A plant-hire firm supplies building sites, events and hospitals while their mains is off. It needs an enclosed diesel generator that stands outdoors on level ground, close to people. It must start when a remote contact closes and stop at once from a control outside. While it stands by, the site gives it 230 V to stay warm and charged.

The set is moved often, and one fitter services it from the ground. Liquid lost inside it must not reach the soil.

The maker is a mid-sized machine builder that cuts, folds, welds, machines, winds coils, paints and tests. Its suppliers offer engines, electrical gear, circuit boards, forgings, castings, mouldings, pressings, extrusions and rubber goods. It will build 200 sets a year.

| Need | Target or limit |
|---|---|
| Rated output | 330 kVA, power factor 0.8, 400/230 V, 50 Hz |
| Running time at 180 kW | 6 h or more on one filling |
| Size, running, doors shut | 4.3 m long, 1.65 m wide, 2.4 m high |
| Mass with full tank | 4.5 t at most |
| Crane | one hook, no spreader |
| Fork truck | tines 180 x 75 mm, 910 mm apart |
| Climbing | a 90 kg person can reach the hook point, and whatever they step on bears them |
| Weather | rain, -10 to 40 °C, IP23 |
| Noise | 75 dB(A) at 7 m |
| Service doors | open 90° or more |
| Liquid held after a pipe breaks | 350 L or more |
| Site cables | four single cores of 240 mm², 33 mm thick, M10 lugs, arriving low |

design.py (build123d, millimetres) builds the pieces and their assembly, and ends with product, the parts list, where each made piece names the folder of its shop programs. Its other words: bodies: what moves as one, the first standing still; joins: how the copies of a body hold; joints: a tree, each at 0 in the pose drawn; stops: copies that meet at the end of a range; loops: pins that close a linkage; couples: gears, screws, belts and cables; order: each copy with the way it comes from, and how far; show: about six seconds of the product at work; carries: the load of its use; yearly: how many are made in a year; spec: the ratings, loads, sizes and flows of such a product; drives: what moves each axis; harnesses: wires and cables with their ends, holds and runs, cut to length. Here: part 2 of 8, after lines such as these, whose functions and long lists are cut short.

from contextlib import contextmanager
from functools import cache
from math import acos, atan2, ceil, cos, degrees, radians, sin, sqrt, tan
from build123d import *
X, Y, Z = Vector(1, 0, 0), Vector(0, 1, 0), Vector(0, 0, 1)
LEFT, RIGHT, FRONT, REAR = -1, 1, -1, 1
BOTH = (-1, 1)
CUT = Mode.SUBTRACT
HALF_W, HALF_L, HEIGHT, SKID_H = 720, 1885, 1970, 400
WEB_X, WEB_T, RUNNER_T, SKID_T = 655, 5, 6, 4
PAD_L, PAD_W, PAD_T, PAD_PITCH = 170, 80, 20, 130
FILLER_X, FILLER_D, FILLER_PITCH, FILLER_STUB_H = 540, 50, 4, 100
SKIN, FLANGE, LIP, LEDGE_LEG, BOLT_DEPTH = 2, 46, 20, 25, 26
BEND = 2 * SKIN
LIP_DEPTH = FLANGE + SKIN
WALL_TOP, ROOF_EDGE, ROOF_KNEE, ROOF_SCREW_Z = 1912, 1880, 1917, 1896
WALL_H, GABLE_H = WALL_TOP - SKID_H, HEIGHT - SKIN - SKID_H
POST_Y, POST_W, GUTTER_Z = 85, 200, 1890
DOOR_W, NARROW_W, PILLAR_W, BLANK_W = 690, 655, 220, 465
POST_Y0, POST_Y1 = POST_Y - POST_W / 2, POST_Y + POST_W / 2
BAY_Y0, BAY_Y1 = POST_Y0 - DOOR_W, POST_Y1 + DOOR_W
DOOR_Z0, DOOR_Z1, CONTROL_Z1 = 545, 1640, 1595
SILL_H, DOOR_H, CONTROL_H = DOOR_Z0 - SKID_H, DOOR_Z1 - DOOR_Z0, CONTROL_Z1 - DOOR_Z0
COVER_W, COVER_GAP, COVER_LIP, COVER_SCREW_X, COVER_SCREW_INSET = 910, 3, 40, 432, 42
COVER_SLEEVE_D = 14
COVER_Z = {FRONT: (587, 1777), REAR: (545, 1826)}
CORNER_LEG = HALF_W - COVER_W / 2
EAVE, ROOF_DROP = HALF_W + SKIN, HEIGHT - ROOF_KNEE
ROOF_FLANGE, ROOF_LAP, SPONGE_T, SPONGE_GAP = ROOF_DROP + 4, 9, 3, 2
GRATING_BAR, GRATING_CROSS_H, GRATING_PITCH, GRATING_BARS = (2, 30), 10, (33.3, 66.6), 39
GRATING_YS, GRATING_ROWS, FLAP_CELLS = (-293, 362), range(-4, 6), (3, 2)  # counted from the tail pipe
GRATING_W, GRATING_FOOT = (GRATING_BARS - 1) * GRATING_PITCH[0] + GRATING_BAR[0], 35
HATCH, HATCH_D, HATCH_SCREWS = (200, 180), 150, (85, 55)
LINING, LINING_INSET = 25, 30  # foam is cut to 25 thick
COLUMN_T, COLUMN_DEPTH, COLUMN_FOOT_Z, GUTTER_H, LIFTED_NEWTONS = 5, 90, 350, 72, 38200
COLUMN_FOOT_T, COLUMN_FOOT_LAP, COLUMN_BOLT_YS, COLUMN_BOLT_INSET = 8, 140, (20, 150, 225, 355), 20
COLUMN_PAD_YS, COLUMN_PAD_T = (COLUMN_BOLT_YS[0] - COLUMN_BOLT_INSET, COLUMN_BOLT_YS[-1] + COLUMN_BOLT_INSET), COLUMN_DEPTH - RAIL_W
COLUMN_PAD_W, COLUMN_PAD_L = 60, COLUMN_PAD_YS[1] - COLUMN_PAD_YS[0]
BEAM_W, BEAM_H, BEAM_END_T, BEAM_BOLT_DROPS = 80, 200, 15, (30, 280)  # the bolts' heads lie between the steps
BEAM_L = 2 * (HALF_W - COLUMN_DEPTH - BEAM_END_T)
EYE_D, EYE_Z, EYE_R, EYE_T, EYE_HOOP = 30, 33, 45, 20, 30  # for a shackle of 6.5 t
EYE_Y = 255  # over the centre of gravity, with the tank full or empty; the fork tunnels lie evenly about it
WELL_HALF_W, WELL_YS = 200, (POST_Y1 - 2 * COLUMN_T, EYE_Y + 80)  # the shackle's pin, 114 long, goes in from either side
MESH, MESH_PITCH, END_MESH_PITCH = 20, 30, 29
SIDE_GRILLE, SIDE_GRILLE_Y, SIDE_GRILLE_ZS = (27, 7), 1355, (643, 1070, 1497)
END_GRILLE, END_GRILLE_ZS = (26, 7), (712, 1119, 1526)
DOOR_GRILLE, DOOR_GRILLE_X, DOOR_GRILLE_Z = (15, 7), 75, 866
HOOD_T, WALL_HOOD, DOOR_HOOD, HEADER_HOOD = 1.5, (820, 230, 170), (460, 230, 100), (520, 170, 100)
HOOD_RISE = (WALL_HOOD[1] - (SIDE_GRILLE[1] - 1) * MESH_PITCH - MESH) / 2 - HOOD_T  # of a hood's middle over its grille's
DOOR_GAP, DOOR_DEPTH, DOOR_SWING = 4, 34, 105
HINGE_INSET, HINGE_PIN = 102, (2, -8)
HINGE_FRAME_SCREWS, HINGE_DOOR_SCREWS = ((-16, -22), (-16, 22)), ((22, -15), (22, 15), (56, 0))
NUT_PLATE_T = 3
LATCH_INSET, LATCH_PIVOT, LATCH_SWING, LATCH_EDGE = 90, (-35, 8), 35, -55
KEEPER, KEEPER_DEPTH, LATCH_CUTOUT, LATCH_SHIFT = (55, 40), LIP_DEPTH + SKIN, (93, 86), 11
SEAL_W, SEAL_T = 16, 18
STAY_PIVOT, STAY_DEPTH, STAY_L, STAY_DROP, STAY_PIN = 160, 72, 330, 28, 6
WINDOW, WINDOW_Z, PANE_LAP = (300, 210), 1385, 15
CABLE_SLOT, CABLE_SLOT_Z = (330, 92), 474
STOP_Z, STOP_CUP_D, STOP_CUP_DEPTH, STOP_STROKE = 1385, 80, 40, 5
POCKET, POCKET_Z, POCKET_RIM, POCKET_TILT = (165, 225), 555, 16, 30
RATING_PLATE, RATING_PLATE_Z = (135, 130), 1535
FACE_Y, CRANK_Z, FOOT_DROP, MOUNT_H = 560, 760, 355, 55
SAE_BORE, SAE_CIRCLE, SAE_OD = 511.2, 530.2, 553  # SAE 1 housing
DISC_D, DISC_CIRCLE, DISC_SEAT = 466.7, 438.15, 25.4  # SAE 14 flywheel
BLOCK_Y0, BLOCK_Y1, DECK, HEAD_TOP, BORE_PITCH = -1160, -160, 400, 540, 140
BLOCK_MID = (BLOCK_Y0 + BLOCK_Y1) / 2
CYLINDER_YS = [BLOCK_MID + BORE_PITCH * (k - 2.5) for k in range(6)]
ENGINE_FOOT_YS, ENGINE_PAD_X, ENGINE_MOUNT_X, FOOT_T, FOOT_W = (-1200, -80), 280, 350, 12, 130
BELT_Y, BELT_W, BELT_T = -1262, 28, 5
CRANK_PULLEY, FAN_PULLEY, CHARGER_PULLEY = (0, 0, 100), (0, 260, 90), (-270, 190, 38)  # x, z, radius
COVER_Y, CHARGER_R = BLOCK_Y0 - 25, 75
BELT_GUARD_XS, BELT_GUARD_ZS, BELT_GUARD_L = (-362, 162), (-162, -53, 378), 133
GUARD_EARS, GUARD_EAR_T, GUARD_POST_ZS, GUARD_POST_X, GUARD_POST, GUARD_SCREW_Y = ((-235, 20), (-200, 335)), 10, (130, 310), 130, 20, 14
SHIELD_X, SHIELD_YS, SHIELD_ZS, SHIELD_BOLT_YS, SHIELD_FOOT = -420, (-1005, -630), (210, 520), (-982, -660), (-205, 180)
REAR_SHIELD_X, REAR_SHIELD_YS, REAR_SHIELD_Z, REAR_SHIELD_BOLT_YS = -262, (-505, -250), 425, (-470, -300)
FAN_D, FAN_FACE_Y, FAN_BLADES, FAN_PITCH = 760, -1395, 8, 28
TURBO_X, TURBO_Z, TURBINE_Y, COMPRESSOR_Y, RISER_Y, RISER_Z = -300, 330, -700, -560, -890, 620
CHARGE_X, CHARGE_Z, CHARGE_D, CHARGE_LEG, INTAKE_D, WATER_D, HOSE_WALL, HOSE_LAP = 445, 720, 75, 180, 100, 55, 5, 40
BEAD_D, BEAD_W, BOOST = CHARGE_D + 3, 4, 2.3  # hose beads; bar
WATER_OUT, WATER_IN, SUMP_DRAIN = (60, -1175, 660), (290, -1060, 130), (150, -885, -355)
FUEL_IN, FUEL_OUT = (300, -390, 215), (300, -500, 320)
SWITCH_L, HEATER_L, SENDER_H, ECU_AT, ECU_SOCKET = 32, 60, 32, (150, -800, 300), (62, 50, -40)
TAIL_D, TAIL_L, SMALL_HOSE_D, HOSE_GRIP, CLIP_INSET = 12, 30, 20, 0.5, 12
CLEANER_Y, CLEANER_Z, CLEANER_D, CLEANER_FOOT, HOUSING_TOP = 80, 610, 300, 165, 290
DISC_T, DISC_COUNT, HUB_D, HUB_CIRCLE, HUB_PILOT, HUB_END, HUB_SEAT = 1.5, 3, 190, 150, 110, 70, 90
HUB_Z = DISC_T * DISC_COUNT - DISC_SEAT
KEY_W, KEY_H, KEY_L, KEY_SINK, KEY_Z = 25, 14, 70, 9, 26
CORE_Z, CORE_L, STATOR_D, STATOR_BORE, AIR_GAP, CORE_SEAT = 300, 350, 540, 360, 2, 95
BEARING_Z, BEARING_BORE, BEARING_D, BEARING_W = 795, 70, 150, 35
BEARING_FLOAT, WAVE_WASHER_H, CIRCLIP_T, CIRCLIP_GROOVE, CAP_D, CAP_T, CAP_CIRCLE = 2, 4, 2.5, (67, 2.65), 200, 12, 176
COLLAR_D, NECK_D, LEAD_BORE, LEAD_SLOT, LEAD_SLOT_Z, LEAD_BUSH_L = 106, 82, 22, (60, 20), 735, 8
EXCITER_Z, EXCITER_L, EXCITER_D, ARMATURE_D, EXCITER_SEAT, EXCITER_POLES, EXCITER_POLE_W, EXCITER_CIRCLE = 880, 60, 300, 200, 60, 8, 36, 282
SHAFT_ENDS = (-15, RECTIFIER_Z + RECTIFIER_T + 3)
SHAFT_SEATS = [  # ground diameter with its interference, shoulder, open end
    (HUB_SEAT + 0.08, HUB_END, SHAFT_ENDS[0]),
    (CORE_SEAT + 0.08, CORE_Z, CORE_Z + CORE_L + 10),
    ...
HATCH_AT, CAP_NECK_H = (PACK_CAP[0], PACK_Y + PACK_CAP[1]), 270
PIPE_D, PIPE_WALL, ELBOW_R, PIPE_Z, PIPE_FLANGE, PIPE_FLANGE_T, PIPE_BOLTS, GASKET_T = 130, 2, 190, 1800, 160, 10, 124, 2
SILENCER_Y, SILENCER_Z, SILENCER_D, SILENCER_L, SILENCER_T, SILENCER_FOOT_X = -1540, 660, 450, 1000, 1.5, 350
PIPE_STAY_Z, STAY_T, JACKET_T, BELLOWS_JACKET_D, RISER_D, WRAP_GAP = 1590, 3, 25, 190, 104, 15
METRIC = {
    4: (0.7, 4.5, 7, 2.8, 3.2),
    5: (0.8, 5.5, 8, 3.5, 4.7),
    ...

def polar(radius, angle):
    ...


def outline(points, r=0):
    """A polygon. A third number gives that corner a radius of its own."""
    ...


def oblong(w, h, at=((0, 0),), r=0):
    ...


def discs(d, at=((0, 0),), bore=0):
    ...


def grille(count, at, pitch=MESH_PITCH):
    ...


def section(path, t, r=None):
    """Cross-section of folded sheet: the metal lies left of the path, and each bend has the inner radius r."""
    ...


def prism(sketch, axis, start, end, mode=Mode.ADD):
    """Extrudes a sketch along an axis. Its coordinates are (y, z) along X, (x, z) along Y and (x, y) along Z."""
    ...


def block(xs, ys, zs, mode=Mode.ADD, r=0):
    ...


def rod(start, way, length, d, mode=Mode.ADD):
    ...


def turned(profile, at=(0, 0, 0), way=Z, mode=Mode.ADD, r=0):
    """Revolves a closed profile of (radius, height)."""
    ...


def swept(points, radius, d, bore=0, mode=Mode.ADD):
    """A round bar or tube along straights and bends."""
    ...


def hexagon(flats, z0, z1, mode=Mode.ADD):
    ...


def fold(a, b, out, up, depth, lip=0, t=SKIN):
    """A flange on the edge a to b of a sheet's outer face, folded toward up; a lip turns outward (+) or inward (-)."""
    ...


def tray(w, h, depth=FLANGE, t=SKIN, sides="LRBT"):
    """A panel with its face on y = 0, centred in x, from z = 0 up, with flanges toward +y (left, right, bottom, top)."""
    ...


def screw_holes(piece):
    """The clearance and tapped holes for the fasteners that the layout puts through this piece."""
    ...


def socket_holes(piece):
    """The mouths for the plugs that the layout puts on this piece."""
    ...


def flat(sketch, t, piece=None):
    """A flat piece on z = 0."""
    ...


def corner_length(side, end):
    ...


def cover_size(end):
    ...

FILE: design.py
def make_rear_cover():
    with BuildPart() as part:
        tray(*cover_size(REAR), LIP_DEPTH)
        screw_holes("Rear cover")
        prism(grille(END_GRILLE, [(0, z - COVER_Z[REAR][0] - COVER_GAP) for z in END_GRILLE_ZS], END_MESH_PITCH), Y, -1, BEND, CUT)
    return part.part


def make_cover_washer():
    """Its sleeve reaches through the cover to the ledge, so that the screw dishes neither."""
    with BuildPart() as part:
        turned([(3.3, 0), (15, 0), (15, 2), (12, 5), (7, 6), (7, 3), (3.3, 3)])
        prism(discs(COVER_SLEEVE_D, bore=METRIC[6][1]), Z, -LIP_DEPTH, 0)
    return part.part


def roof_sheet(length, seam=0, gutter=0):
    """A roof section about the middle of its bay. seam: the end that bolts to the next section over a seal; gutter: the end that laps into the gutter."""
    crown, skirt = EAVE - ROOF_DROP, ROOF_EDGE - HEIGHT
    half = crown - 6
    ends = {end: end * (length / 2 + ROOF_LAP * (end == gutter) - SPONGE_GAP / 2 * (end == seam)) for end in BOTH}
    prism(section(((EAVE, skirt), (EAVE, -ROOF_DROP), (crown, 0), (-crown, 0), (-EAVE, -ROOF_DROP), (-EAVE, skirt)), SKIN), Y, *ends.values())
    ear = [(half, -8), (crown + 4, -8), (EAVE - 3, -ROOF_DROP - 1), (EAVE - 3, -ROOF_FLANGE), (half, -ROOF_FLANGE)]
    for end in filter(None, (seam, gutter)):
        y = ends[end]
        block((-half - SKIN, half + SKIN), (y, y - end * (BEND + 1)), (-SKIN, 0), CUT)
        fold((-half, y, 0), (half, y, 0), Y * end, -Z, ROOF_FLANGE)
        for s in BOTH:
            prism(outline([(s * x, z) for x, z in ear]), Y, y, y - end * SKIN)


def make_roof_seal():
    """Closed-cell EPDM sponge, squeezed by a third between two roof sections from eave to eave."""
    half = [(EAVE, -ROOF_FLANGE), (EAVE, -ROOF_DROP), (EAVE - ROOF_DROP, 0)]
    return flat(outline([*half, *[(-x, z) for x, z in half[::-1]]]), SPONGE_T, "Roof seal")


def make_front_roof():
    """Cooling air and exhaust leave through an opening over the whole silencer room, whose edge lies on the grating."""
    middle = (BAY_Y0 - HALF_L) / 2
    opening = GRATING_W - 2 * BEND, GRATING_YS[1] - GRATING_YS[0] - 2 * BEND
    with BuildPart() as part:
        roof_sheet(BAY_Y0 + HALF_L, seam=REAR)
        screw_holes("Front roof")
        prism(discs(HATCH_D, [(HATCH_AT[0], HATCH_AT[1] - middle)]), Z, -BEND, 1, CUT)
        prism(oblong(*opening, [(0, SILENCER_Y + sum(GRATING_YS) / 2 - middle)], 10), Z, -BEND, 1, CUT)
    return part.part


def make_outlet_grating():
    """Press-locked and edged, with a way for the rain cap. It bears a person, and 0.75 m2 of it is open."""
    (t, h), (y0, y1) = GRATING_BAR, GRATING_YS
    w, length = (2 * count * pitch for count, pitch in zip(FLAP_CELLS, GRATING_PITCH))
    cap = [(round(-TURBO_X / GRATING_PITCH[0]) * GRATING_PITCH[0], 0)]
    with BuildPart() as part:
        with BuildSketch():
            with Locations((0, (y0 + y1) / 2)), GridLocations(GRATING_PITCH[0], 0, GRATING_BARS, 1):
                Rectangle(t, y1 - y0)
            add(oblong(GRATING_W, t, [(0, y0 + t / 2), (0, y1 - t / 2)]))
            add(oblong(w + t, length + t, cap))
        extrude(amount=-h)
        prism(oblong(GRATING_W, t, [(0, GRATING_PITCH[1] * k) for k in GRATING_ROWS]), Z, -GRATING_CROSS_H, 0)
        prism(oblong(w - t, length - t, cap), Z, -h, 0, CUT)
    return part.part


def make_grating_bearer():
    """An angle from wall to wall, under the roof's skin."""
    h, half = HEIGHT - SKIN - WALL_TOP, HALF_W - 2 * BEND
    with BuildPart() as part:
        prism(section(((0, h), (0, 0), (GRATING_FOOT, 0)), SKID_T), X, -half, half)
        for s in BOTH:
            prism(outline([(s * half, 2 * SKID_T), (s * half, h), (s * (half - h + 2 * SKID_T), h)]), Y, 0, SKID_T, CUT)
        screw_holes("Grating bearer")
    return part.part


def make_middle_roof():
    with BuildPart() as part:
        roof_sheet(DOOR_W, seam=FRONT, gutter=REAR)
        screw_holes("Middle roof")
    return part.part


def make_well_roof():
    """The middle section behind the gutter, notched round the well of the lifting eye."""
    with BuildPart() as part:
        roof_sheet(DOOR_W, seam=FRONT, gutter=REAR)
        screw_holes("Well roof")
        prism(Pos(0, (DOOR_W + POST_W) / 2) * well_mouth(-ROOF_LAP), Z, -ROOF_FLANGE, 0, CUT)
    return part.part


def make_rear_roof():
    with BuildPart() as part:
        roof_sheet(HALF_L - BAY_Y1, seam=FRONT)
        screw_holes("Rear roof")
    return part.part


def make_roof_hatch():  # over the radiator cap
    return flat(oblong(*HATCH, r=15), SKIN, "Roof hatch")


def make_hatch_gasket():  # closed-cell EPDM sponge
    return flat(oblong(*HATCH, r=15) - discs(HATCH_D), SPONGE_T, "Hatch gasket")


def make_lifting_column():
    """Stands inside the step post and is the back of its steps."""
    half, top = POST_W / 2 - SKIN, GUTTER_Z - COLUMN_T - SKID_H
    with BuildPart() as part:
        prism(section(((half, 6), (half, COLUMN_DEPTH), (-half, COLUMN_DEPTH), (-half, 6)), COLUMN_T), Z, 0, top)
        screw_holes("Lifting column")
    return part.part


def make_column_foot():
    """Welded on a column's back. It reaches aft past the lifting eye, so that its bolts share the pull."""
    (y0, y1), low, high, top = COLUMN_PAD_YS, COLUMN_FOOT_Z - PAD_W / 2, COLUMN_FOOT_Z + PAD_W / 2, SKID_H + COLUMN_FOOT_LAP
    with BuildPart() as part:
        prism(outline([(y0, low), (y1, low), (y1, high), (2 * POST_Y - y0, top), (y0, top)], 10), X, -COLUMN_FOOT_T / 2, COLUMN_FOOT_T / 2)
        screw_holes("Column foot")
    return part.part


def make_column_pad():
    with BuildPart() as part:
        prism(oblong(COLUMN_PAD_W, COLUMN_PAD_L), Z, -COLUMN_PAD_T, 0)
        with Locations(*[(0, y - sum(COLUMN_PAD_YS) / 2) for y in COLUMN_BOLT_YS]):
            Hole(6)
    return part.part


def make_gutter():
    """The top chord of the lifting beam. Its sides rise behind the roofs' flanges, and it sheds the rain over both posts."""
    half = POST_W / 2
    with BuildPart() as part:
        prism(section(((-half, GUTTER_H), (-half, -COLUMN_T), (half, -COLUMN_T), (half, GUTTER_H)), COLUMN_T), X, -HALF_W, HALF_W)
        for s in BOTH:
            prism(outline([(s * HALF_W, GUTTER_H - ROOF_DROP), (s * HALF_W, GUTTER_H), (s * (HALF_W - ROOF_DROP), GUTTER_H)]), Y, -half, half, CUT)
        block((-WELL_HALF_W, WELL_HALF_W), (WELL_YS[0] - POST_Y, half), (-COLUMN_T, GUTTER_H), CUT)  # opens into the eye's well
    return part.part


def make_well_floor():
    """Level with the gutter, into which it drains; welded tight round the lifting eye."""
    floor = oblong(2 * WELL_HALF_W, WELL_YS[1] - WELL_YS[0], [(0, sum(WELL_YS) / 2 - EYE_Y)])
    return flat(floor - oblong(EYE_T + 0.4, 2 * EYE_R + 0.4), COLUMN_T)


def make_well_wall():
    front, rear = POST_Y1 - COLUMN_T - EYE_Y, WELL_YS[1] - EYE_Y
    with BuildPart() as part:
        path = ((WELL_HALF_W, front), (WELL_HALF_W, rear), (-WELL_HALF_W, rear), (-WELL_HALF_W, front))
        prism(section(path, COLUMN_T), Z, 0, HEIGHT - SKIN - SPONGE_GAP - GUTTER_Z)
    return part.part


def well_mouth(margin):
    """The well's outline about the gutter's middle, wider by a margin."""
    return oblong(2 * (WELL_HALF_W + margin), 2 * (WELL_YS[1] - POST_Y + margin), r=10)


def make_well_seal():
    """Closed-cell EPDM sponge, squeezed by a third between the well's wall and the roof."""
    with BuildPart() as part:
        prism(well_mouth(COLUMN_T) - well_mouth(-ROOF_LAP), Z, 0, SPONGE_T)
        block((-HALF_W, HALF_W), (-HALF_W, POST_W / 2 - COLUMN_T), (0, SPONGE_T), CUT)
    return part.part


def make_lifting_beam():
    """A box section, welded along the gutter's underside."""
    with BuildPart() as part:
        prism(oblong(BEAM_W, BEAM_H, r=2 * COLUMN_T), Z, -BEAM_L / 2, BEAM_L / 2)
        prism(oblong(BEAM_W - 2 * COLUMN_T, BEAM_H - 2 * COLUMN_T, r=COLUMN_T), Z, -BEAM_L / 2, BEAM_L / 2, CUT)
    return part.part


def make_beam_end():
    h = sum(BEAM_BOLT_DROPS)
    return flat(oblong(PAD_L, h, [(0, -h / 2)]), BEAM_END_T, "Beam end")


def make_lifting_eye():
    """A plate across the beam, welded round three sides of it. It reaches aft, and rises through the floor of the well."""
    reach, top, half = EYE_Y - POST_Y, -COLUMN_T, BEAM_W / 2 + EYE_HOOP
    bottom = top - BEAM_H - EYE_HOOP
    with BuildPart() as part:
        with BuildSketch(Plane.YZ):
            add(outline([(-half, top), (-half, bottom, EYE_HOOP), (half, bottom, EYE_HOOP), (reach + EYE_R, top - EYE_HOOP), (reach + EYE_R, EYE_Z), (reach - EYE_R, EYE_Z), (reach - EYE_R, top)]))
            with Locations((reach, EYE_Z)):
                Circle(EYE_R)
                Circle(EYE_D / 2, mode=CUT)
            with Locations((0, top)):
                RectangleRounded(BEAM_W + 1, 2 * BEAM_H, 2 * COLUMN_T, mode=CUT)
        extrude(amount=EYE_T / 2, both=True)
    return part.part


def hood(w, h, depth):
    """Behind a grille: turns the air upward and keeps noise in. Its corners are welded shut and its floor is level with the lowest holes, so rain runs back out."""
    with BuildPart() as part:
        tray(w, h, depth, HOOD_T, "LRB")
    return part.part


def make_wall_hood():
    return hood(*WALL_HOOD)


def make_door_hood():
    return hood(*DOOR_HOOD)


def make_header_hood():
    return hood(*HEADER_HOOD)


def make_rating_plate():
    return flat(oblong(*RATING_PLATE, r=5), 1, "Rating plate")


def make_slot_flap():
    """Rubber behind the cable slot, slit so that load cables push through."""
    with BuildPart() as part:
        prism(oblong(CABLE_SLOT[0] + 40, CABLE_SLOT[1] + 28, r=10), Z, 0, 3)
        prism(oblong(CABLE_SLOT[0] - 40, 3), Z, 0, 3, CUT)
    return part.part


# Acoustic linings
def lining(w, h, windows=(), inset=LINING_INSET):
    with BuildPart() as part:
        prism(oblong(w - 2 * inset, h - 2 * inset), Y, 0, LINING)
        for x, z, wide, high in windows:
            prism(oblong(wide + 10, high + 10, [(x, z)]), Y, 0, LINING, CUT)
    return part.part


def make_corner_lining():
    return lining(corner_length(LEFT, FRONT), WALL_H)


def make_gable_lining():
    return lining(CORNER_LEG, WALL_H)


def make_panel_lining():
    return lining(BLANK_W, WALL_H)


def make_intake_lining():
    w = corner_length(LEFT, REAR)
    return lining(w, WALL_H, [(HALF_L - w / 2 - SIDE_GRILLE_Y, z + HOOD_RISE - SKID_H - WALL_H / 2, *WALL_HOOD[:2]) for z in SIDE_GRILLE_ZS])


def make_front_cover_lining():
    return lining(*cover_size(FRONT))


def make_rear_cover_lining():
    return lining(WALL_HOOD[0], END_GRILLE_ZS[1] - END_GRILLE_ZS[0] - WALL_HOOD[1], inset=5)


def door_lining(w, windows=()):
    latch = (DOOR_GAP + LATCH_INSET - w / 2 - 20, 0, 160, 120)
    stay = (w / 2 - STAY_PIVOT, DOOR_H / 2 - STAY_DROP, 40, 80)
    hinges = [(w / 2 - 40, s * (DOOR_H / 2 - HINGE_INSET), 50, 50) for s in BOTH]
    return lining(w, DOOR_H, [latch, stay, *hinges, *windows])


def make_vented_door_lining():
    return door_lining(DOOR_W, [(DOOR_GRILLE_X + 10, DOOR_GRILLE_Z + HOOD_RISE - DOOR_Z0 - DOOR_H / 2, DOOR_HOOD[0] + 20, DOOR_HOOD[1])])


def make_plain_door_lining():
    return door_lining(DOOR_W)


def make_narrow_door_lining():
    return door_lining(NARROW_W)


def make_front_roof_lining():
    return lining(2 * WEB_X + 50, BLANK_W - 140)


def make_middle_roof_lining():
    return lining(2 * WEB_X + 50, DOOR_W)


def make_well_roof_lining():
    return lining(2 * WEB_X + 50, DOOR_W, [(0, -DOOR_W / 2, 2 * (WELL_HALF_W + COLUMN_T), 2 * (WELL_YS[1] + COLUMN_T - POST_Y1))])


def make_rear_roof_lining():
    return lining(2 * WEB_X + 50, HALF_L - BAY_Y1)


def make_wall_hood_lining():
    return lining(*WALL_HOOD[:2], inset=5)


def make_door_hood_lining():
    return lining(*DOOR_HOOD[:2], inset=5)


def make_header_hood_lining():
    return lining(*HEADER_HOOD[:2], inset=5)


# ---------------------------------------------------------------- doors and fittings
def door_leaf(piece, w, h, hand, vented=False, window=False):
    """hand: the side of its hinges, seen from outside."""
    z0 = DOOR_Z0 + DOOR_GAP
    with BuildPart() as part:
        tray(w - 2 * DOOR_GAP, h - 2 * DOOR_GAP, DOOR_DEPTH)
        prism(oblong(*LATCH_CUTOUT, [(hand * (DOOR_GAP + LATCH_INSET - w / 2), h / 2 - DOOR_GAP)], 1), Y, 0, SKIN, CUT)
        screw_holes(piece)
        if window:
            prism(oblong(*WINDOW, [(0, WINDOW_Z - z0)], 6), Y, 0, SKIN, CUT)
        if vented:
            prism(grille(DOOR_GRILLE, [(hand * DOOR_GRILLE_X, DOOR_GRILLE_Z - z0)]), Y, -1, BEND, CUT)
    return part.part


def make_left_front_door():
    return door_leaf("Left front door", DOOR_W, DOOR_H, RIGHT, vented=True)


def make_left_rear_door():
    return door_leaf("Left rear door", DOOR_W, DOOR_H, LEFT, vented=True)


def make_right_front_door():
    return door_leaf("Right front door", DOOR_W, DOOR_H, LEFT)


def make_right_rear_door():
    return door_leaf("Right rear door", NARROW_W, DOOR_H, RIGHT)


def make_control_door():
    return door_leaf("Control door", NARROW_W, CONTROL_H, RIGHT, window=True)


def make_window_gasket():
    with BuildPart() as part:
        prism(oblong(*(size + 2 * PANE_LAP for size in WINDOW), r=6), Z, 0, 2)
        prism(oblong(*WINDOW, r=6), Z, 0, 2, CUT)
    return part.part


def make_window_pane():
    return flat(oblong(*(size + 2 * PANE_LAP for size in WINDOW), r=6), 4)


def door_seal(w, h):
    with BuildPart() as part:
        prism(oblong(w - 5, h - 5), Y, -SEAL_T, 0)
        prism(oblong(w - 5 - 2 * SEAL_W, h - 5 - 2 * SEAL_W), Y, -SEAL_T, 0, CUT)
    return part.part


def make_door_seal():
    return door_seal(DOOR_W, DOOR_H)


def make_narrow_door_seal():
    return door_seal(NARROW_W, DOOR_H)


def make_control_door_seal():
    return door_seal(NARROW_W, CONTROL_H)


def make_hinge_plate():
    """The half on the jamb, with the pin; x runs from the jamb's edge across the door."""
    with BuildPart() as part:
        prism(oblong(20, 70, [(-15.5, 0)], 5), Y, -3, 0)
        for s in BOTH:
            block((-12, HINGE_PIN[0]), (-5, 0), (s * 15, s * 35))
            rod((*HINGE_PIN, s * 15), Z * s, 20, 14)
        rod((*HINGE_PIN, -15), Z, 30, 6)
        prism(discs(11, HINGE_FRAME_SCREWS), Y, -6, -3, CUT)
        screw_holes("Hinge plate")
    return part.part


def make_hinge_strap():
    with BuildPart() as part:
        prism(outline([(10, -32), (72, -7), (72, 7), (10, 32)], 5), Y, -3, 0)
        block((HINGE_PIN[0], 14), (-5, 0), (-14.9, 14.9))
        rod((*HINGE_PIN, -14.9), Z, 29.8, 14)
        rod((*HINGE_PIN, -15), Z, 30, 6.1, CUT)
        screw_holes("Hinge strap")
    return part.part


def make_jamb_nut_plate():
    """Spot-welded behind the skin and tapped for a hinge's screws, as is the door's."""
    with BuildPart() as part:
        prism(oblong(20, 64, [(HINGE_FRAME_SCREWS[0][0], 0)], 2), Y, SKIN, SKIN + NUT_PLATE_T)
        screw_holes("Jamb nut plate")
    return part.part


def make_door_nut_plate():
    with BuildPart() as part:
        prism(oblong(54, 50, [(39, 0)], 2), Y, SKIN, SKIN + NUT_PLATE_T)
        screw_holes("Door nut plate")
    return part.part


def make_latch_pan():
    """x runs toward the hinges. The end of the slot in its floor stops the paddle."""
    x, y = LATCH_PIVOT
    floor = 22
    slot_end = x + (floor - y) * tan(radians(LATCH_SWING)) + 4 / cos(radians(LATCH_SWING))
    with BuildPart() as part:
        prism(outline([(LATCH_EDGE, -57), (40, -57), (72, 0), (40, 57), (LATCH_EDGE, 57)], 10), Y, -2, 0)
        block((-45, 35), (0, floor), (-42, 42))
        prism(oblong(76, 80, [(-5, 0)], 3), Y, -2, floor - 2, CUT)
        block((x - 4, slot_end), (floor - 3, floor), (-8.5, 8.5), CUT)
        rod((x, y, -40), Z, 80, 5)
        screw_holes("Latch pan")
    return part.part


def make_latch_paddle():
    """Its hook draws the door in by a ramp, and then bears in line with the pivot, so that a pull can't turn it."""
    x, y = LATCH_PIVOT
    hook = [(-4, -16), (4, -16), (12, -8), (12, 13), (-3, 13), (-10.5, 7), (-10.5, 5), (-2, 0), (6, 0), (6, -5)]
    with BuildPart() as part:
        prism(oblong(54, 66, [(x + 26, 0)], 5), Y, -3, 1)
        block((x - 1, x + 4), (0, y), (-26, 26))
        rod((x, y, -39.9), Z, 79.8, 10)
        block((x - 4, x + 4), (y, KEEPER_DEPTH + SKIN + hook[0][1]), (-8, 8))
        prism(outline([(x + a, KEEPER_DEPTH + SKIN + b) for a, b in hook]), Z, -8, 8)
        rod((x, y, -40), Z, 80, 5.1, CUT)
    return part.part


def make_latch_keeper():
    return flat(oblong(*KEEPER, r=4), SKIN)


def make_latch_lock():
    with BuildPart() as part:
        turned([(0, 0), (15, 0), (15, 8), (12, 12), (0, 12)])
        block((-1, 1), (-5, 5), (8, 12), CUT)
    return part.part


def stay_reach(angle):
    """How far from the hinge jamb the stay's sliding pin stands when the door is open by this angle."""
    pivot = Vector(HINGE_PIN) + (Vector(STAY_PIVOT, STAY_DEPTH) - Vector(HINGE_PIN)).rotate(Axis.Z, -angle)
    return pivot.X + sqrt(STAY_L**2 - (STAY_DEPTH - pivot.Y) ** 2)


STAY_SLOT = (stay_reach(DOOR_SWING), STAY_PIVOT + STAY_L + 18)


def make_stay_bar():
    with BuildPart() as part:
        with BuildSketch():
            SlotCenterToCenter(STAY_L, 20)
            with GridLocations(STAY_L, 0, 2, 1):
                Circle(STAY_PIN / 2 + 0.1, mode=CUT)
        extrude(amount=3)
    return part.part


def make_stay_bracket():
    with BuildPart() as part:
        prism(section(((STAY_DEPTH + 12, 0), (SKIN, 0), (SKIN, -30)), SKIN), X, -15, 15)
        rod((0, STAY_DEPTH, 0), -Z, SKIN, STAY_PIN + 0.2, CUT)
    return part.part


def make_stay_track():
    travel, back = STAY_SLOT[1] - STAY_SLOT[0], LIP_DEPTH + SKIN
    with BuildPart() as part:
        prism(section(((back, STAY_DROP - 4), (back, 0), (STAY_DEPTH + 14, 0)), SKIN), X, -travel / 2 - 15, travel / 2 + 15)
        with BuildSketch(), Locations((0, STAY_DEPTH)):
            SlotCenterToCenter(travel - 0.3, STAY_PIN + 0.3)
        extrude(amount=SKIN, mode=CUT)
    return part.part


def make_stop_cup():
    """The recess of the stop button, with the switch and its two break contacts behind it."""
    r, floor = STOP_CUP_D / 2, -STOP_CUP_DEPTH
    with BuildPart() as part:
        turned([(0, floor - 2), (r - 3, floor - 2), (r, 0), (r + 12, 0), (r + 12, 2), (r - 2, 2), (r - 5, floor), (15, floor), (15, floor + 12), (0, floor + 12)])
        block((-15, 15), (-20, 20), (floor - 45, floor - 2))
        rod((0, 0, floor + 12), -Z, 12, 14.1, CUT)
        rod((0, 0, floor), -Z, 12, 18.2, CUT)
        screw_holes("Stop cup")
    return part.part


def make_stop_button():
    with BuildPart() as part:
        turned([(0, -20), (9, -20), (9, -17), (7, -17), (7, 0), (20, 0), (20, 8), (14, 13), (0, 15)])
    return part.part


FILLER_WAY = Vector(0, -cos(radians(POCKET_TILT)), sin(radians(POCKET_TILT)))
FILLER_SEAT = Vector(0, 62, -25)


def make_filler_pocket():
    w, h = (size / 2 - POCKET_RIM for size in POCKET)
    lean = tan(radians(POCKET_TILT))
    with BuildPart() as part:
        prism(oblong(*POCKET, r=10), Y, -3, 0)
        for wall, mode in ((0, Mode.ADD), (3, CUT)):
            back, foot, knee = FILLER_SEAT.Y + 3 - wall, wall - h, 35
            deep, shallow = (back + lean * (z - FILLER_SEAT.Z) for z in (knee, foot))
            prism(outline([(-wall, foot), (shallow, foot), (deep, knee), (deep, h - wall), (-wall, h - wall)]), X, wall - w, w - wall, mode)
        rod(FILLER_SEAT + FILLER_WAY * 16, -FILLER_WAY, 66, FILLER_D)
        rod(FILLER_SEAT + FILLER_WAY * 16, -FILLER_WAY, 66, FILLER_D - 8, CUT)
        screw_holes("Filler pocket")
    return part.part


def make_filler_cap():
    with BuildPart() as part:
        turned([(0, 0), (FILLER_D / 2, 0), (FILLER_D / 2, -12), (38, -12), (38, 6), (33, 11), (11, 11), (11, 14), (0, 14)])
        with PolarLocations(41, 10):
            Cylinder(6, 40, mode=CUT)
        block((-1, 1), (-5, 5), (10, 14), CUT)
    return part.part


# ---------------------------------------------------------------- engine (bought complete)
STARTER_AT, STARTER_STUD, OIL_FILTER_AT, FUEL_FILTER_X = (-258, 112), (-40, -180, 78), (-262, -800, 60), 255
ADJUSTER_EAR, ADJUSTER_Y = 100, 105
HEAD_X, INTAKE_X, RAIL_X, FUEL_RAIL_Z, INJECTOR_Z, PUMP_FACE, TURBO_OIL_Y, BREATHER_Y = 150, 240, 262, 450, 412, (200, -200, 270), -618, -265
RELAY_TAB, CHARGER_STUD, CHARGER_TAB = (-25, -120, 122), (-25, 175, 20), (20, 175, -10)


def bolt_heads(d, points, way):
    """The heads of the screws and the pipe nuts that the engine comes with."""
    with BuildSketch() as head:
        RegularPolygon(METRIC[d][2] / 2, 6, major_radius=False)
    extrude([Plane(origin=at, z_dir=way).location * head.face() for at in points], amount=METRIC[d][4], dir=way)


def make_engine_block():
    """Crankcase with flywheel housing, front support, fan bracket, water pump, fuel pump drive and filter heads."""
    flank = [(190, -110), (190, 80), (140, 200), (140, DECK)]
    front_foot, rear_foot = ENGINE_FOOT_YS
    with BuildPart() as part:
        prism(outline([*flank, *[(-x, z) for x, z in flank[::-1]]]), Y, BLOCK_Y0, BLOCK_Y1)
        rib = outline([*[(x + 10, z) for x, z in flank], *[(-x - 10, z) for x, z in flank[::-1]]])
        for k in range(-3, 4):
            prism(rib, Y, BLOCK_MID + BORE_PITCH * k - 9, BLOCK_MID + BORE_PITCH * k + 9)
        turned([(0, BLOCK_Y1), (250, BLOCK_Y1), (SAE_OD / 2, -135), (SAE_OD / 2, 0), (0, 0)], way=Y)
        block((-ENGINE_PAD_X, ENGINE_PAD_X), (rear_foot - FOOT_W / 2, rear_foot + FOOT_W / 2), (-190, -60))
        block((-110, 110), (-130, -20), (200, HOUSING_TOP))
        rod((STARTER_AT[0], BLOCK_Y1, STARTER_AT[1]), Y, 90, 140)
        rod((0, 0, 0), -Y, 125, SAE_BORE, CUT)
        prism(outline([(-165, -100), (165, -100), (165, 90), (90, 350), (-90, 350), (-165, 90)], 30), Y, COVER_Y, BLOCK_Y0)
        with BuildSketch(mode=Mode.PRIVATE) as cradle, Locations(CHARGER_PULLEY[:2]):  # charging alternator's bracket
            Rectangle(190, 2 * CHARGER_R + 30, align=(Align.MIN, Align.CENTER))
            Circle(CHARGER_R + 1, mode=CUT)
        prism(cradle.sketch, Y, COVER_Y, BLOCK_Y0 - 2)
        for x, z in GUARD_EARS:  # the belt guards' ears on the left and posts on the right
            block((x - 14, -60), (COVER_Y, COVER_Y + GUARD_EAR_T), (z - 14, z + 14))
        inner, outer, wall, tip = GUARD_POST_X - GUARD_POST / 2, GUARD_POST_X + GUARD_POST / 2, BELT_GUARD_XS[1] - SKIN, COVER_Y - GUARD_POST - BEND
        for z in GUARD_POST_ZS:
            post = [(inner, BLOCK_Y0), (inner, tip), (wall, tip), (wall, COVER_Y - BEND), (outer, COVER_Y - BEND), (outer, BLOCK_Y0)]
            prism(outline(post), Z, z - GUARD_POST / 2, z + GUARD_POST / 2)
        for y in SHIELD_BOLT_YS:
            rod((SHIELD_FOOT[0], y, SHIELD_FOOT[1]), X, 70, 26)
        rod((0, BLOCK_Y0, FAN_PULLEY[1]), -Y, 75, 100)
        for s in BOTH:
            arm = [(170, BLOCK_Y0 + 90), (170, front_foot - FOOT_W / 2), (ENGINE_PAD_X, front_foot - FOOT_W / 2), (ENGINE_PAD_X, front_foot + FOOT_W / 2)]
            prism(outline([(s * x, y) for x, y in arm]), Z, -190, -60)
        turned([(0, 0), (75, 0), (75, 70), (45, 105), (0, 105)], (130, *WATER_IN[1:]), X)  # water pump
        rod(WATER_IN, -X, 60, WATER_D)
        rod(WATER_IN, -X, 60, WATER_D - 8, CUT)
        rod(PUMP_FACE, Y, BLOCK_Y1 - PUMP_FACE[1], 140)  # fuel pump's gear case
        prism(discs(44, [(y, 20) for y in CYLINDER_YS]), X, flank[0][0] - 4, flank[0][0], CUT)  # core plugs
        block((130, FUEL_IN[0] - 8), (FUEL_IN[1] - 170, FUEL_IN[1] + 50), (190, 240))  # fuel filter head
        rod(FUEL_OUT, -X, 165, 24)
        prism(oblong(28, 28, [(RAIL_X, FUEL_OUT[1])], 3), Z, FUEL_OUT[2] - 14, FUEL_OUT[2] + 14)  # return manifold
        rod(FUEL_IN, -X, 20, 24)
        for port in (FUEL_IN, FUEL_OUT):
            rod(port, X, TAIL_L, TAIL_D)
            rod(port, X, TAIL_L, 9, CUT)
        block((-320, -150), (OIL_FILTER_AT[1] - 60, OIL_FILTER_AT[1] + 60), (OIL_FILTER_AT[2], 110))  # oil filter head
        block((-215, -150), (-730, -520), (-40, 150), r=12)  # oil cooler
        bolt_heads(8, [(-215, -625 + 83 * k, 55 + 73 * s) for k in (-1, 0, 1) for s in BOTH], -X)
        block((-300, -150), (BLOCK_Y0, BLOCK_Y0 + 60), (70, CHARGER_PULLEY[1] - 85))  # charging alternator's shelf
        rod((0, 0, 0), -Y, 1200, 100.1, CUT)
        rod((0, BLOCK_Y0 - 75, FAN_PULLEY[1]), Y, 70, 40.1, CUT)
        screw_holes("Engine block")
    return part.part


def make_dipstick():
    """In its guide tube, from the crankcase's flank."""
    with BuildPart() as part:
        rod((0, 0, 0), X, 8, 24)
        swept([(0, 0, 0), (45, 0, 0), (45, 0, 170)], 25, 12)
        prism(discs(36, [(0, 184)], 24), X, 41, 49)
    return part.part

def make_oil_sump():
    with BuildPart() as part:
        prism(outline([(-1130, -110), (-1130, -250), (-1020, -390), (-480, -390), (-360, -240), (-180, -240), (-180, -110)]), X, -150, 150)
        fillet(part.edges().filter_by_position(Axis.Z, -400, -120), 20)
        block((-165, 165), (BLOCK_Y0 + 10, BLOCK_Y1 - 5), (-122, -110))
        bolt_heads(6, [(s * 158, BLOCK_MID + 90 * k, -122) for s in BOTH for k in range(-5, 6)], -Z)
        rod(SUMP_DRAIN, X, TAIL_L, TAIL_D)
        rod(SUMP_DRAIN, X, TAIL_L, 9, CUT)
    return part.part


def make_cylinder_head():
    """With intake manifold, thermostat housing and lifting eyes."""
    inlet = (CHARGE_X - CHARGE_LEG + HOSE_LAP, COMPRESSOR_Y, CHARGE_Z)
    with BuildPart() as part:
        prism(oblong(2 * HEAD_X, 970, [(0, BLOCK_MID)], 20), Z, DECK, HEAD_TOP)
        block((130, INTAKE_X), (-1080, -240), (430, 530), r=20)
        swept([(190, COMPRESSOR_Y, 520), (190, COMPRESSOR_Y, CHARGE_Z), inlet], 60, CHARGE_D)
        rod(inlet, -X, BEAD_W, BEAD_D)
        rod(inlet, -X, 50, CHARGE_D - 8, CUT)
        block((10, 110), (-1205, -1135), (440, 590), r=15)
        rod(WATER_OUT, -Z, 90, WATER_D)
        rod(WATER_OUT, -Z, 60, WATER_D - 8, CUT)
        for y in (-1142, -190):
            prism(oblong(80, 220, [(-70, 620)], 30), Y, y, y + 12)
            rod((-70, y, 692), Y, 12, 40, CUT)
        screw_holes("Cylinder head")
    return part.part


def make_injection_system():
    """High-pressure pump, common rail, a pipe to each injector, and the return from the rail."""
    (x, face, z), under, jog = PUMP_FACE, FUEL_RAIL_Z - 15, 30
    with BuildPart() as part:
        turned([(0, 0), (56, 0), (56, 12), (42, 12), (42, 100), (30, 100), (30, 128), (0, 128)], PUMP_FACE, -Y)
        bolt_heads(6, [(x + a, face - 12, z + b) for a, b in (polar(49, 120 * k) for k in range(3))], -Y)
        prism(oblong(48, 72, [(x, face - 56)], 10), Z, z, z + 70)  # pumping head
        rod((x, face - 70, z), X, 75, 26)  # metering valve
        swept([(x, face - 165, 240), (x, face - 165, z), (x, face - 125, z)], 18, 10)
        rod((RAIL_X, BLOCK_MID - 405, FUEL_RAIL_Z), Y, 810, 28)
        prism(oblong(30, 36, [(BLOCK_MID + 2 * BORE_PITCH * k, FUEL_RAIL_Z) for k in (-1, 0, 1)], 4), X, INTAKE_X, RAIL_X + 18)
        feed_y = face - 72
        swept([(x, feed_y, z + 65), (x, feed_y, z + 100), (RAIL_X, feed_y, z + 130), (RAIL_X, feed_y, FUEL_RAIL_Z)], 20, 8)
        rod((RAIL_X, FUEL_OUT[1], FUEL_RAIL_Z), -Z, FUEL_RAIL_Z - FUEL_OUT[2] - 14, 8)
        for y in CYLINDER_YS:
            rod((RAIL_X, y - jog, under), Z, 15, 14)
            run = [(RAIL_X, y - jog), (225, y - jog), (180, y), (HEAD_X, y)]
            swept([(RAIL_X, y - jog, under), *((*at, INJECTOR_Z) for at in run)], 14, 7)
        bolt_heads(10, [(RAIL_X, y - jog, under) for y in CYLINDER_YS], -Z)
        bolt_heads(10, [(HEAD_X, y, INJECTOR_Z) for y in CYLINDER_YS], X)
        bolt_heads(12, [(x, y, z + 70) for y in (feed_y, feed_y + 32)], Z)
    return part.part


def make_breather_tube():
    """Vents the crankcase from the rocker cover to below the block, to which its clip is bolted."""
    route = [(x, BREATHER_Y, z) for x, z in ((130, HEAD_TOP + 70), (320, HEAD_TOP + 70), (320, 190), (215, 60), (215, -150))]
    with BuildPart() as part:
        prism(oblong(42, 28, [(211, BREATHER_Y)], 4), Z, -50, -30)
        swept(route, 70, 22)
        rod(route[-1], Z, 150, 18, CUT)
    return part.part


def make_rocker_cover():
    with BuildPart() as part:
        prism(oblong(260, 910, [(0, BLOCK_MID)], 40), Z, HEAD_TOP, HEAD_TOP + 130)
        fillet(part.edges().group_by(Axis.Z)[-1], 25)
        prism(oblong(280, 925, [(0, BLOCK_MID)], 40), Z, HEAD_TOP, HEAD_TOP + 12)
        prism(oblong(170, 14, [(0, y) for y in CYLINDER_YS], 5), Z, HEAD_TOP + 130, HEAD_TOP + 136)
        rod((0, BLOCK_MID - 2 * BORE_PITCH, HEAD_TOP + 130), Z, 30, 65)  # oil filler cap
        bolt_heads(8, [(s * 85, y + BORE_PITCH / 2, HEAD_TOP + 130) for s in BOTH for y in CYLINDER_YS[:-1]], Z)
    return part.part


def make_exhaust_manifold():
    """With the turbine housing and its outlet elbow."""
    with BuildPart() as part:
        block((-245, -175), (CYLINDER_YS[0] - 40, CYLINDER_YS[-1] + 40), (440, 510), r=25)
        for y in CYLINDER_YS:
            rod((-150, y, 475), -X, 55, 54)
            block((-162, -150), (y - 45, y + 45), (443, 507))
        turned([(0, -45), (75, -45), (100, -22), (100, 22), (75, 45), (0, 45)], (TURBO_X, TURBINE_Y, TURBO_Z), Y)
        block((-262, -192), (TURBINE_Y - 35, TURBINE_Y + 35), (TURBO_Z, 470))
        prism(discs(24, [(SHIELD_FOOT[0] - 5, y) for y in SHIELD_BOLT_YS + REAR_SHIELD_BOLT_YS]), Z, 490, SHIELD_ZS[1] - HOOD_T)
        swept([(TURBO_X, TURBINE_Y, TURBO_Z), (TURBO_X, RISER_Y, TURBO_Z), (TURBO_X, RISER_Y, RISER_Z - 5)], 100, RISER_D)
        prism(oblong(PIPE_FLANGE, PIPE_FLANGE, [(TURBO_X, RISER_Y)], 16), Z, RISER_Z - 20, RISER_Z)
        rod((TURBO_X, RISER_Y, RISER_Z), -Z, 160, 92, CUT)
        screw_holes("Exhaust manifold")
    return part.part


def make_turbo_compressor():
    """With the bearing housing, its oil feed from the block and its drain back to it."""
    centre, outlet = (TURBO_X, COMPRESSOR_Y, TURBO_Z), (-CHARGE_X, COMPRESSOR_Y, CHARGE_Z - CHARGE_LEG + HOSE_LAP)
    with BuildPart() as part:
        turned([(0, -95), (40, -95), (40, -45), (88, -45), (110, -22), (110, 22), (88, 45), (INTAKE_D / 2, 55), (INTAKE_D / 2, 120), (0, 120)], centre, Y)
        swept([(TURBO_X - 40, COMPRESSOR_Y, TURBO_Z - 30), (-CHARGE_X, COMPRESSOR_Y, TURBO_Z + 75), outlet], 90, CHARGE_D)
        for d, route in ((8, ((TURBO_X, 405), (-220, 405), (-190, 370), (-140, 370))), (20, ((TURBO_X, 255), (-180, 230), (-140, 230)))):
            swept([(x, TURBO_OIL_Y, z) for x, z in ((TURBO_X, TURBO_Z), *route)], 25, d)
        rod(Vector(centre) + Y * 120, -Y, 70, INTAKE_D - 10, CUT)
        rod(outlet, -Z, BEAD_W, BEAD_D)
        rod(outlet, -Z, 70, CHARGE_D - 8, CUT)
    return part.part


def make_starter_motor():
    """The relay on its solenoid takes 2 A at its tab, and switches the solenoid's 50 A from the battery stud."""
    with BuildPart() as part:
        turned([(0, 0), (60, 0), (60, 40), (55, 45), (55, 270), (45, 295), (0, 295)], way=-Y)
        rod((-25, -30, 72), -Y, 150, 62)  # solenoid
        for x in (0, 30):
            rod(Vector(STARTER_STUD) + X * x, -Y, 22, 10)
        x, y, z = RELAY_TAB
        rod(RELAY_TAB, Y, 60, 42)
        for s in BOTH:  # its leads to the solenoid's cap
            swept([(x + s * 12, y + 2, z - 10), (x + s * 12, y - 52, z - 10), (x + s * 12, y - 52, z - 28)], 7, 6)
        prism(oblong(6.3, 0.8, [(x, z)]), Y, y - 8, y)
    return part.part


def make_charging_alternator():
    with BuildPart() as part:
        turned([(8.55, 30), (8.55, 0), (50, 0), (CHARGER_R, 25), (CHARGER_R, 140), (60, 175), (0, 175), (0, 30)], way=Y)
        with BuildSketch(mode=Mode.PRIVATE) as vents, PolarLocations(CHARGER_R, 20):
            Rectangle(10, 9)
        for y in (28, 116):
            prism(vents.sketch, Y, y, y + 20, CUT)
        block((-25, 25), (75, 135), (-85, -60))
        prism(oblong(32, 60, [(0, ADJUSTER_EAR - 14)], 15), Y, ADJUSTER_Y - 16, ADJUSTER_Y)
        rod(CHARGER_STUD, Y, 20, 8)
        prism(oblong(6.3, 0.8, [CHARGER_TAB[::2]]), Y, CHARGER_TAB[1], CHARGER_TAB[1] + 8)
    return part.part


def make_belt_adjuster():
    """A turnbuckle from the block to the charging alternator's ear: it swings the alternator out until the belt is taut."""
    reach = -CHARGER_PULLEY[0] - 140
    with BuildPart() as part:
        rod((0, 0, 0), Y, 20, 28)
        block((reach - 20, reach), (0, 20), (-14, 14))
        rod((0, 10, 0), X, reach, 12)
        with BuildSketch(Plane.YZ.offset(reach / 2)), Locations((10, 0)):
            RegularPolygon(9.5, 6, major_radius=False)
        extrude(amount=30, both=True)
        with BuildSketch(Plane.XZ.offset(-20)):
            RegularPolygon(8, 6, major_radius=False)
        extrude(amount=-6)
    return part.part


def pulley(radius, z):
    """Half profile of a flanged pulley about the height z."""
    half = BELT_W / 2 + 1
    return [(radius + 5, z - half - 5), (radius + 5, z - half), (radius, z - half), (radius, z + half), (radius + 5, z + half), (radius + 5, z + half + 5)]


def make_charging_pulley():
    with BuildPart() as part:
        turned([(0, -55), (8.5, -55), (8.5, -20), *pulley(CHARGER_PULLEY[2], 0), (0, 20)])
        hexagon(24, 20, 32)
    return part.part


def make_fan_pulley():
    face = BELT_Y - FAN_FACE_Y
    with BuildPart() as part:
        turned([(0, -95), (20, -95), (20, -20), *pulley(FAN_PULLEY[2], 0), (45, 20), (45, face), (20, face), (20, face + 6), (0, face + 6)])
        screw_holes("Fan pulley")
    return part.part


def make_crankshaft():
    """With the SAE 14 flywheel, its ring gear, the torsional damper and the pulley; z runs to the front."""
    flywheel = [(0, 55), (200, 55), (200, DISC_SEAT), (DISC_D / 2, DISC_SEAT), (DISC_D / 2, 18), (243, 18), (243, 90), (251, 90), (251, 110), (50, 110)]
    nose = [(50, 1195), (150, 1195), (150, 1232), (60, 1232), (60, -BELT_Y - 20), *pulley(CRANK_PULLEY[2], -BELT_Y), (0, 20 - BELT_Y)]
    with BuildPart() as part:
        turned(flywheel + nose)
        screw_holes("Crankshaft")
    return part.part


def make_fan_belt():
    wheels = (CRANK_PULLEY, FAN_PULLEY, CHARGER_PULLEY)
    with BuildPart() as part:
        with BuildSketch(Plane.XZ):
            for grow, mode in ((BELT_T, Mode.ADD), (0, CUT)):
                corners = []
                for a, b in zip(wheels, wheels[1:] + wheels[:1]):
                    span = Vector(b[:2]) - Vector(a[:2])
                    angle = degrees(atan2(span.Y, span.X) - acos((a[2] - b[2]) / span.length))
                    corners += [Vector(x, z) + Vector(polar(r + grow, angle)) for x, z, r in (a, b)]
                with BuildLine():
                    for start, end, onward in zip(corners[::2], corners[1::2], corners[2::2] + corners[:1]):
                        Line(start, end)
                        TangentArc(end, onward, tangent=end - start)
                make_face(mode=mode)
        extrude(amount=BELT_W / 2, both=True)
    return part.part


def spin_on_filter(d, length):
    with BuildPart() as part:
        rod((0, 0, 0), -Z, length, d)
        fillet(part.edges().sort_by(Axis.Z)[0], 15)
    return part.part


def make_oil_filter():
    return spin_on_filter(110, 230)


def make_fuel_filter():
    return spin_on_filter(94, 200)


def make_engine_control_unit():
    with BuildPart() as part:
        block((0, 40), (-125, 125), (-85, 85))
        prism(oblong(70, 36, [(s * ECU_SOCKET[1], ECU_SOCKET[2]) for s in BOTH], 6), X, 40, ECU_SOCKET[0])
        prism(oblong(220, 4, [(0, 10 + 12 * k) for k in range(6)]), X, 40, 48)
        socket_holes("Engine control unit")
    return part.part


def screw_in_unit(thread_d, d, length, piece=None):
    with BuildPart() as part:
        rod((0, 0, 0), -Z, 12, thread_d)
        hexagon(thread_d + 10, 0, 8)
        rod((0, 0, 8), Z, length - 8, d)
        if piece:
            socket_holes(piece)
    return part.part


def make_oil_pressure_switch():
    return screw_in_unit(12, 30, SWITCH_L, "Oil pressure switch")


def make_coolant_switch():
    return screw_in_unit(12, 21.5, SWITCH_L, "Coolant switch")


def make_block_heater():
    return screw_in_unit(36, 56, HEATER_L)


def make_cooling_fan():
    """Turns clockwise as seen from the radiator. The blades lead with their edges on the engine's side, and push the air toward z, into the cores."""
    with BuildPart() as part:
        turned([(20.1, 0), (95, 0), (95, -28), (115, -28), (115, 34), (95, 34), (95, 6), (20.1, 6)])
        blade = outline([(100, -45), (FAN_D / 2 - 8, -75), (FAN_D / 2 - 8, 75), (100, 45)], 12)
        for k in range(FAN_BLADES):
            extrude(Rot(0, 0, 360 / FAN_BLADES * k) * Pos(0, 0, 3) * Rot(FAN_PITCH, 0, 0) * blade, amount=2.5, both=True)
        screw_holes("Cooling fan")
    return part.part


def make_engine_foot():
    with BuildPart() as part:
        prism(section(((0, FOOT_DROP - 60), (0, 0), (115, 0)), FOOT_T, 20), Y, -FOOT_W / 2, FOOT_W / 2)
        screw_holes("Engine foot")
    return part.part


def make_foot_gusset():
    with BuildPart() as part:
        prism(outline([(22, 0), (95, 0), (95, 15), (15, 140), (0, 140), (0, 22)]), Y, -4, 4)
    return part.part


def make_vibration_mount():
    with BuildPart() as part:
        prism(oblong(PAD_W, PAD_L - 6, r=25), Z, 0, 5)
        turned([(0, 5), (39, 5), (34, 32), (44, 32), (44, 46), (36, MOUNT_H), (0, MOUNT_H)])
        screw_holes("Vibration mount")
    return part.part


def make_air_cleaner():
    r = CLEANER_D / 2
    with BuildPart() as part:
        turned([(0, -140), (45, -140), (45, -190), (INTAKE_D / 2, -190), (INTAKE_D / 2, -135), (r - 15, -135), (r, -120), (r, 270), (r + 6, 270), (r + 6, 330), (r - 25, 355), (0, 355)], way=X)
        for x in BOTH:
            rod((80 * x - 15, 0, 0), X, 30, CLEANER_D + 8)
            block((80 * x - 15, 80 * x + 15), (-70, 70), (-CLEANER_FOOT, -110))
        rod((200, 0, 50), Y, 210, 130)  # inlet
        rod((200, 210, 50), -Y, 50, 122, CUT)
        screw_holes("Air cleaner")
    return part.part


def make_cleaner_bracket():
    top = CLEANER_Z - CLEANER_FOOT - HOUSING_TOP - RUNNER_T
    with BuildPart() as part:
        prism(section(((-125, 0), (-20, 0), (-20, top), (CLEANER_Y + 75, top)), RUNNER_T, 8), X, -105, 105)
        screw_holes("Cleaner bracket")
    return part.part


# ---------------------------------------------------------------- alternator
def shaft_profile(stock=0):
    """Each seat has a relief at its shoulder and a lead-in at its open end. stock: what the lathe leaves for grinding."""

    def seat(d, shoulder, end):
        way, r = 1 if end > shoulder else -1, d / 2
        return [(r - 0.4, shoulder), (r - 0.4, shoulder + 2 * way), (r + stock, shoulder + (3 + stock / 0.4) * way), (r + stock, end - 3 * (1 + stock / 0.8) * way), (r - 0.8, end)][::way]

    hub, core, bearing, exciter, rectifier = (seat(*sizes) for sizes in SHAFT_SEATS)
    top, floor, z = bearing[2][0], CIRCLIP_GROOVE[0] / 2, BEARING_Z + BEARING_W  # groove for a circlip DIN 471, 70
    bearing[3:3] = [(top, z), (floor, z), (floor, z + CIRCLIP_GROOVE[1]), (top, z + CIRCLIP_GROOVE[1])]
    collar = [(COLLAR_D / 2 - 1, HUB_END), (COLLAR_D / 2, HUB_END + 1), (COLLAR_D / 2, CORE_Z)]
    neck = [(NECK_D / 2, core[-1][1] + 10), (NECK_D / 2, BEARING_Z)]
    waist = [(floor, bearing[-1][1] + 2), (floor, EXCITER_Z)]
    return [*hub, *collar, *core, *neck, *bearing, *waist, *exciter, *rectifier]


def make_rotor_shaft():
    """Hub, pole wheel, bearing, armature and rectifier are shrunk on. The field's leads pass the bearing through its bore."""
    with BuildPart() as part:
        turned([(0, SHAFT_ENDS[0]), *shaft_profile(), (0, SHAFT_ENDS[1])])
        for size, z, floor in (((KEY_L, KEY_W), KEY_Z, HUB_SEAT / 2 - KEY_SINK), (LEAD_SLOT, LEAD_SLOT_Z, 0)):
            with BuildSketch(Plane.XZ.offset(-floor)), Locations((0, z)):
                SlotOverall(*size, rotation=90)
            extrude(amount=-COLLAR_D / 2, mode=CUT)
        turned([(0, LEAD_SLOT_Z - LEAD_BORE / 2 / tan(radians(59))), (LEAD_BORE / 2, LEAD_SLOT_Z), (LEAD_BORE / 2, SHAFT_ENDS[1]), (0, SHAFT_ENDS[1])], mode=CUT)
    return part.part


def make_lead_bush():
    """Grips the field's leads where they leave the shaft."""
    return flat(discs(LEAD_SLOT[1], bore=13.5), LEAD_BUSH_L)


def make_hub_key():
    with BuildPart() as part:
        with BuildSketch(Plane.XZ):
            SlotOverall(KEY_L, KEY_W, rotation=90)
        extrude(amount=-KEY_H)
    return part.part


HUB_FRONT = [(HUB_PILOT / 2 - 1.05, -31), (HUB_PILOT / 2 - 0.05, -30), (HUB_PILOT / 2 - 0.05, HUB_Z), (HUB_D / 2 - 1, HUB_Z), (HUB_D / 2, HUB_Z + 1)]
HUB_BACK = [(74, HUB_END), (75, HUB_END - 1), (75, 27), (82, 20), (HUB_D / 2 - 1, 20), (HUB_D / 2, 19)]
KEYWAY_TOP = HUB_SEAT / 2 + KEY_H - KEY_SINK + 0.4  # DIN 6885, 25 x 14


def make_coupling_hub():
    bore, nose = HUB_SEAT / 2, HUB_FRONT[0][1]
    with BuildPart() as part:
        turned([(bore, nose), *HUB_FRONT, *HUB_BACK[::-1], (bore + 1, HUB_END), (bore, HUB_END - 1)])
        block((-KEY_W / 2, KEY_W / 2), (0, KEYWAY_TOP), (nose, HUB_END), CUT)
        screw_holes("Coupling hub")
    return part.part
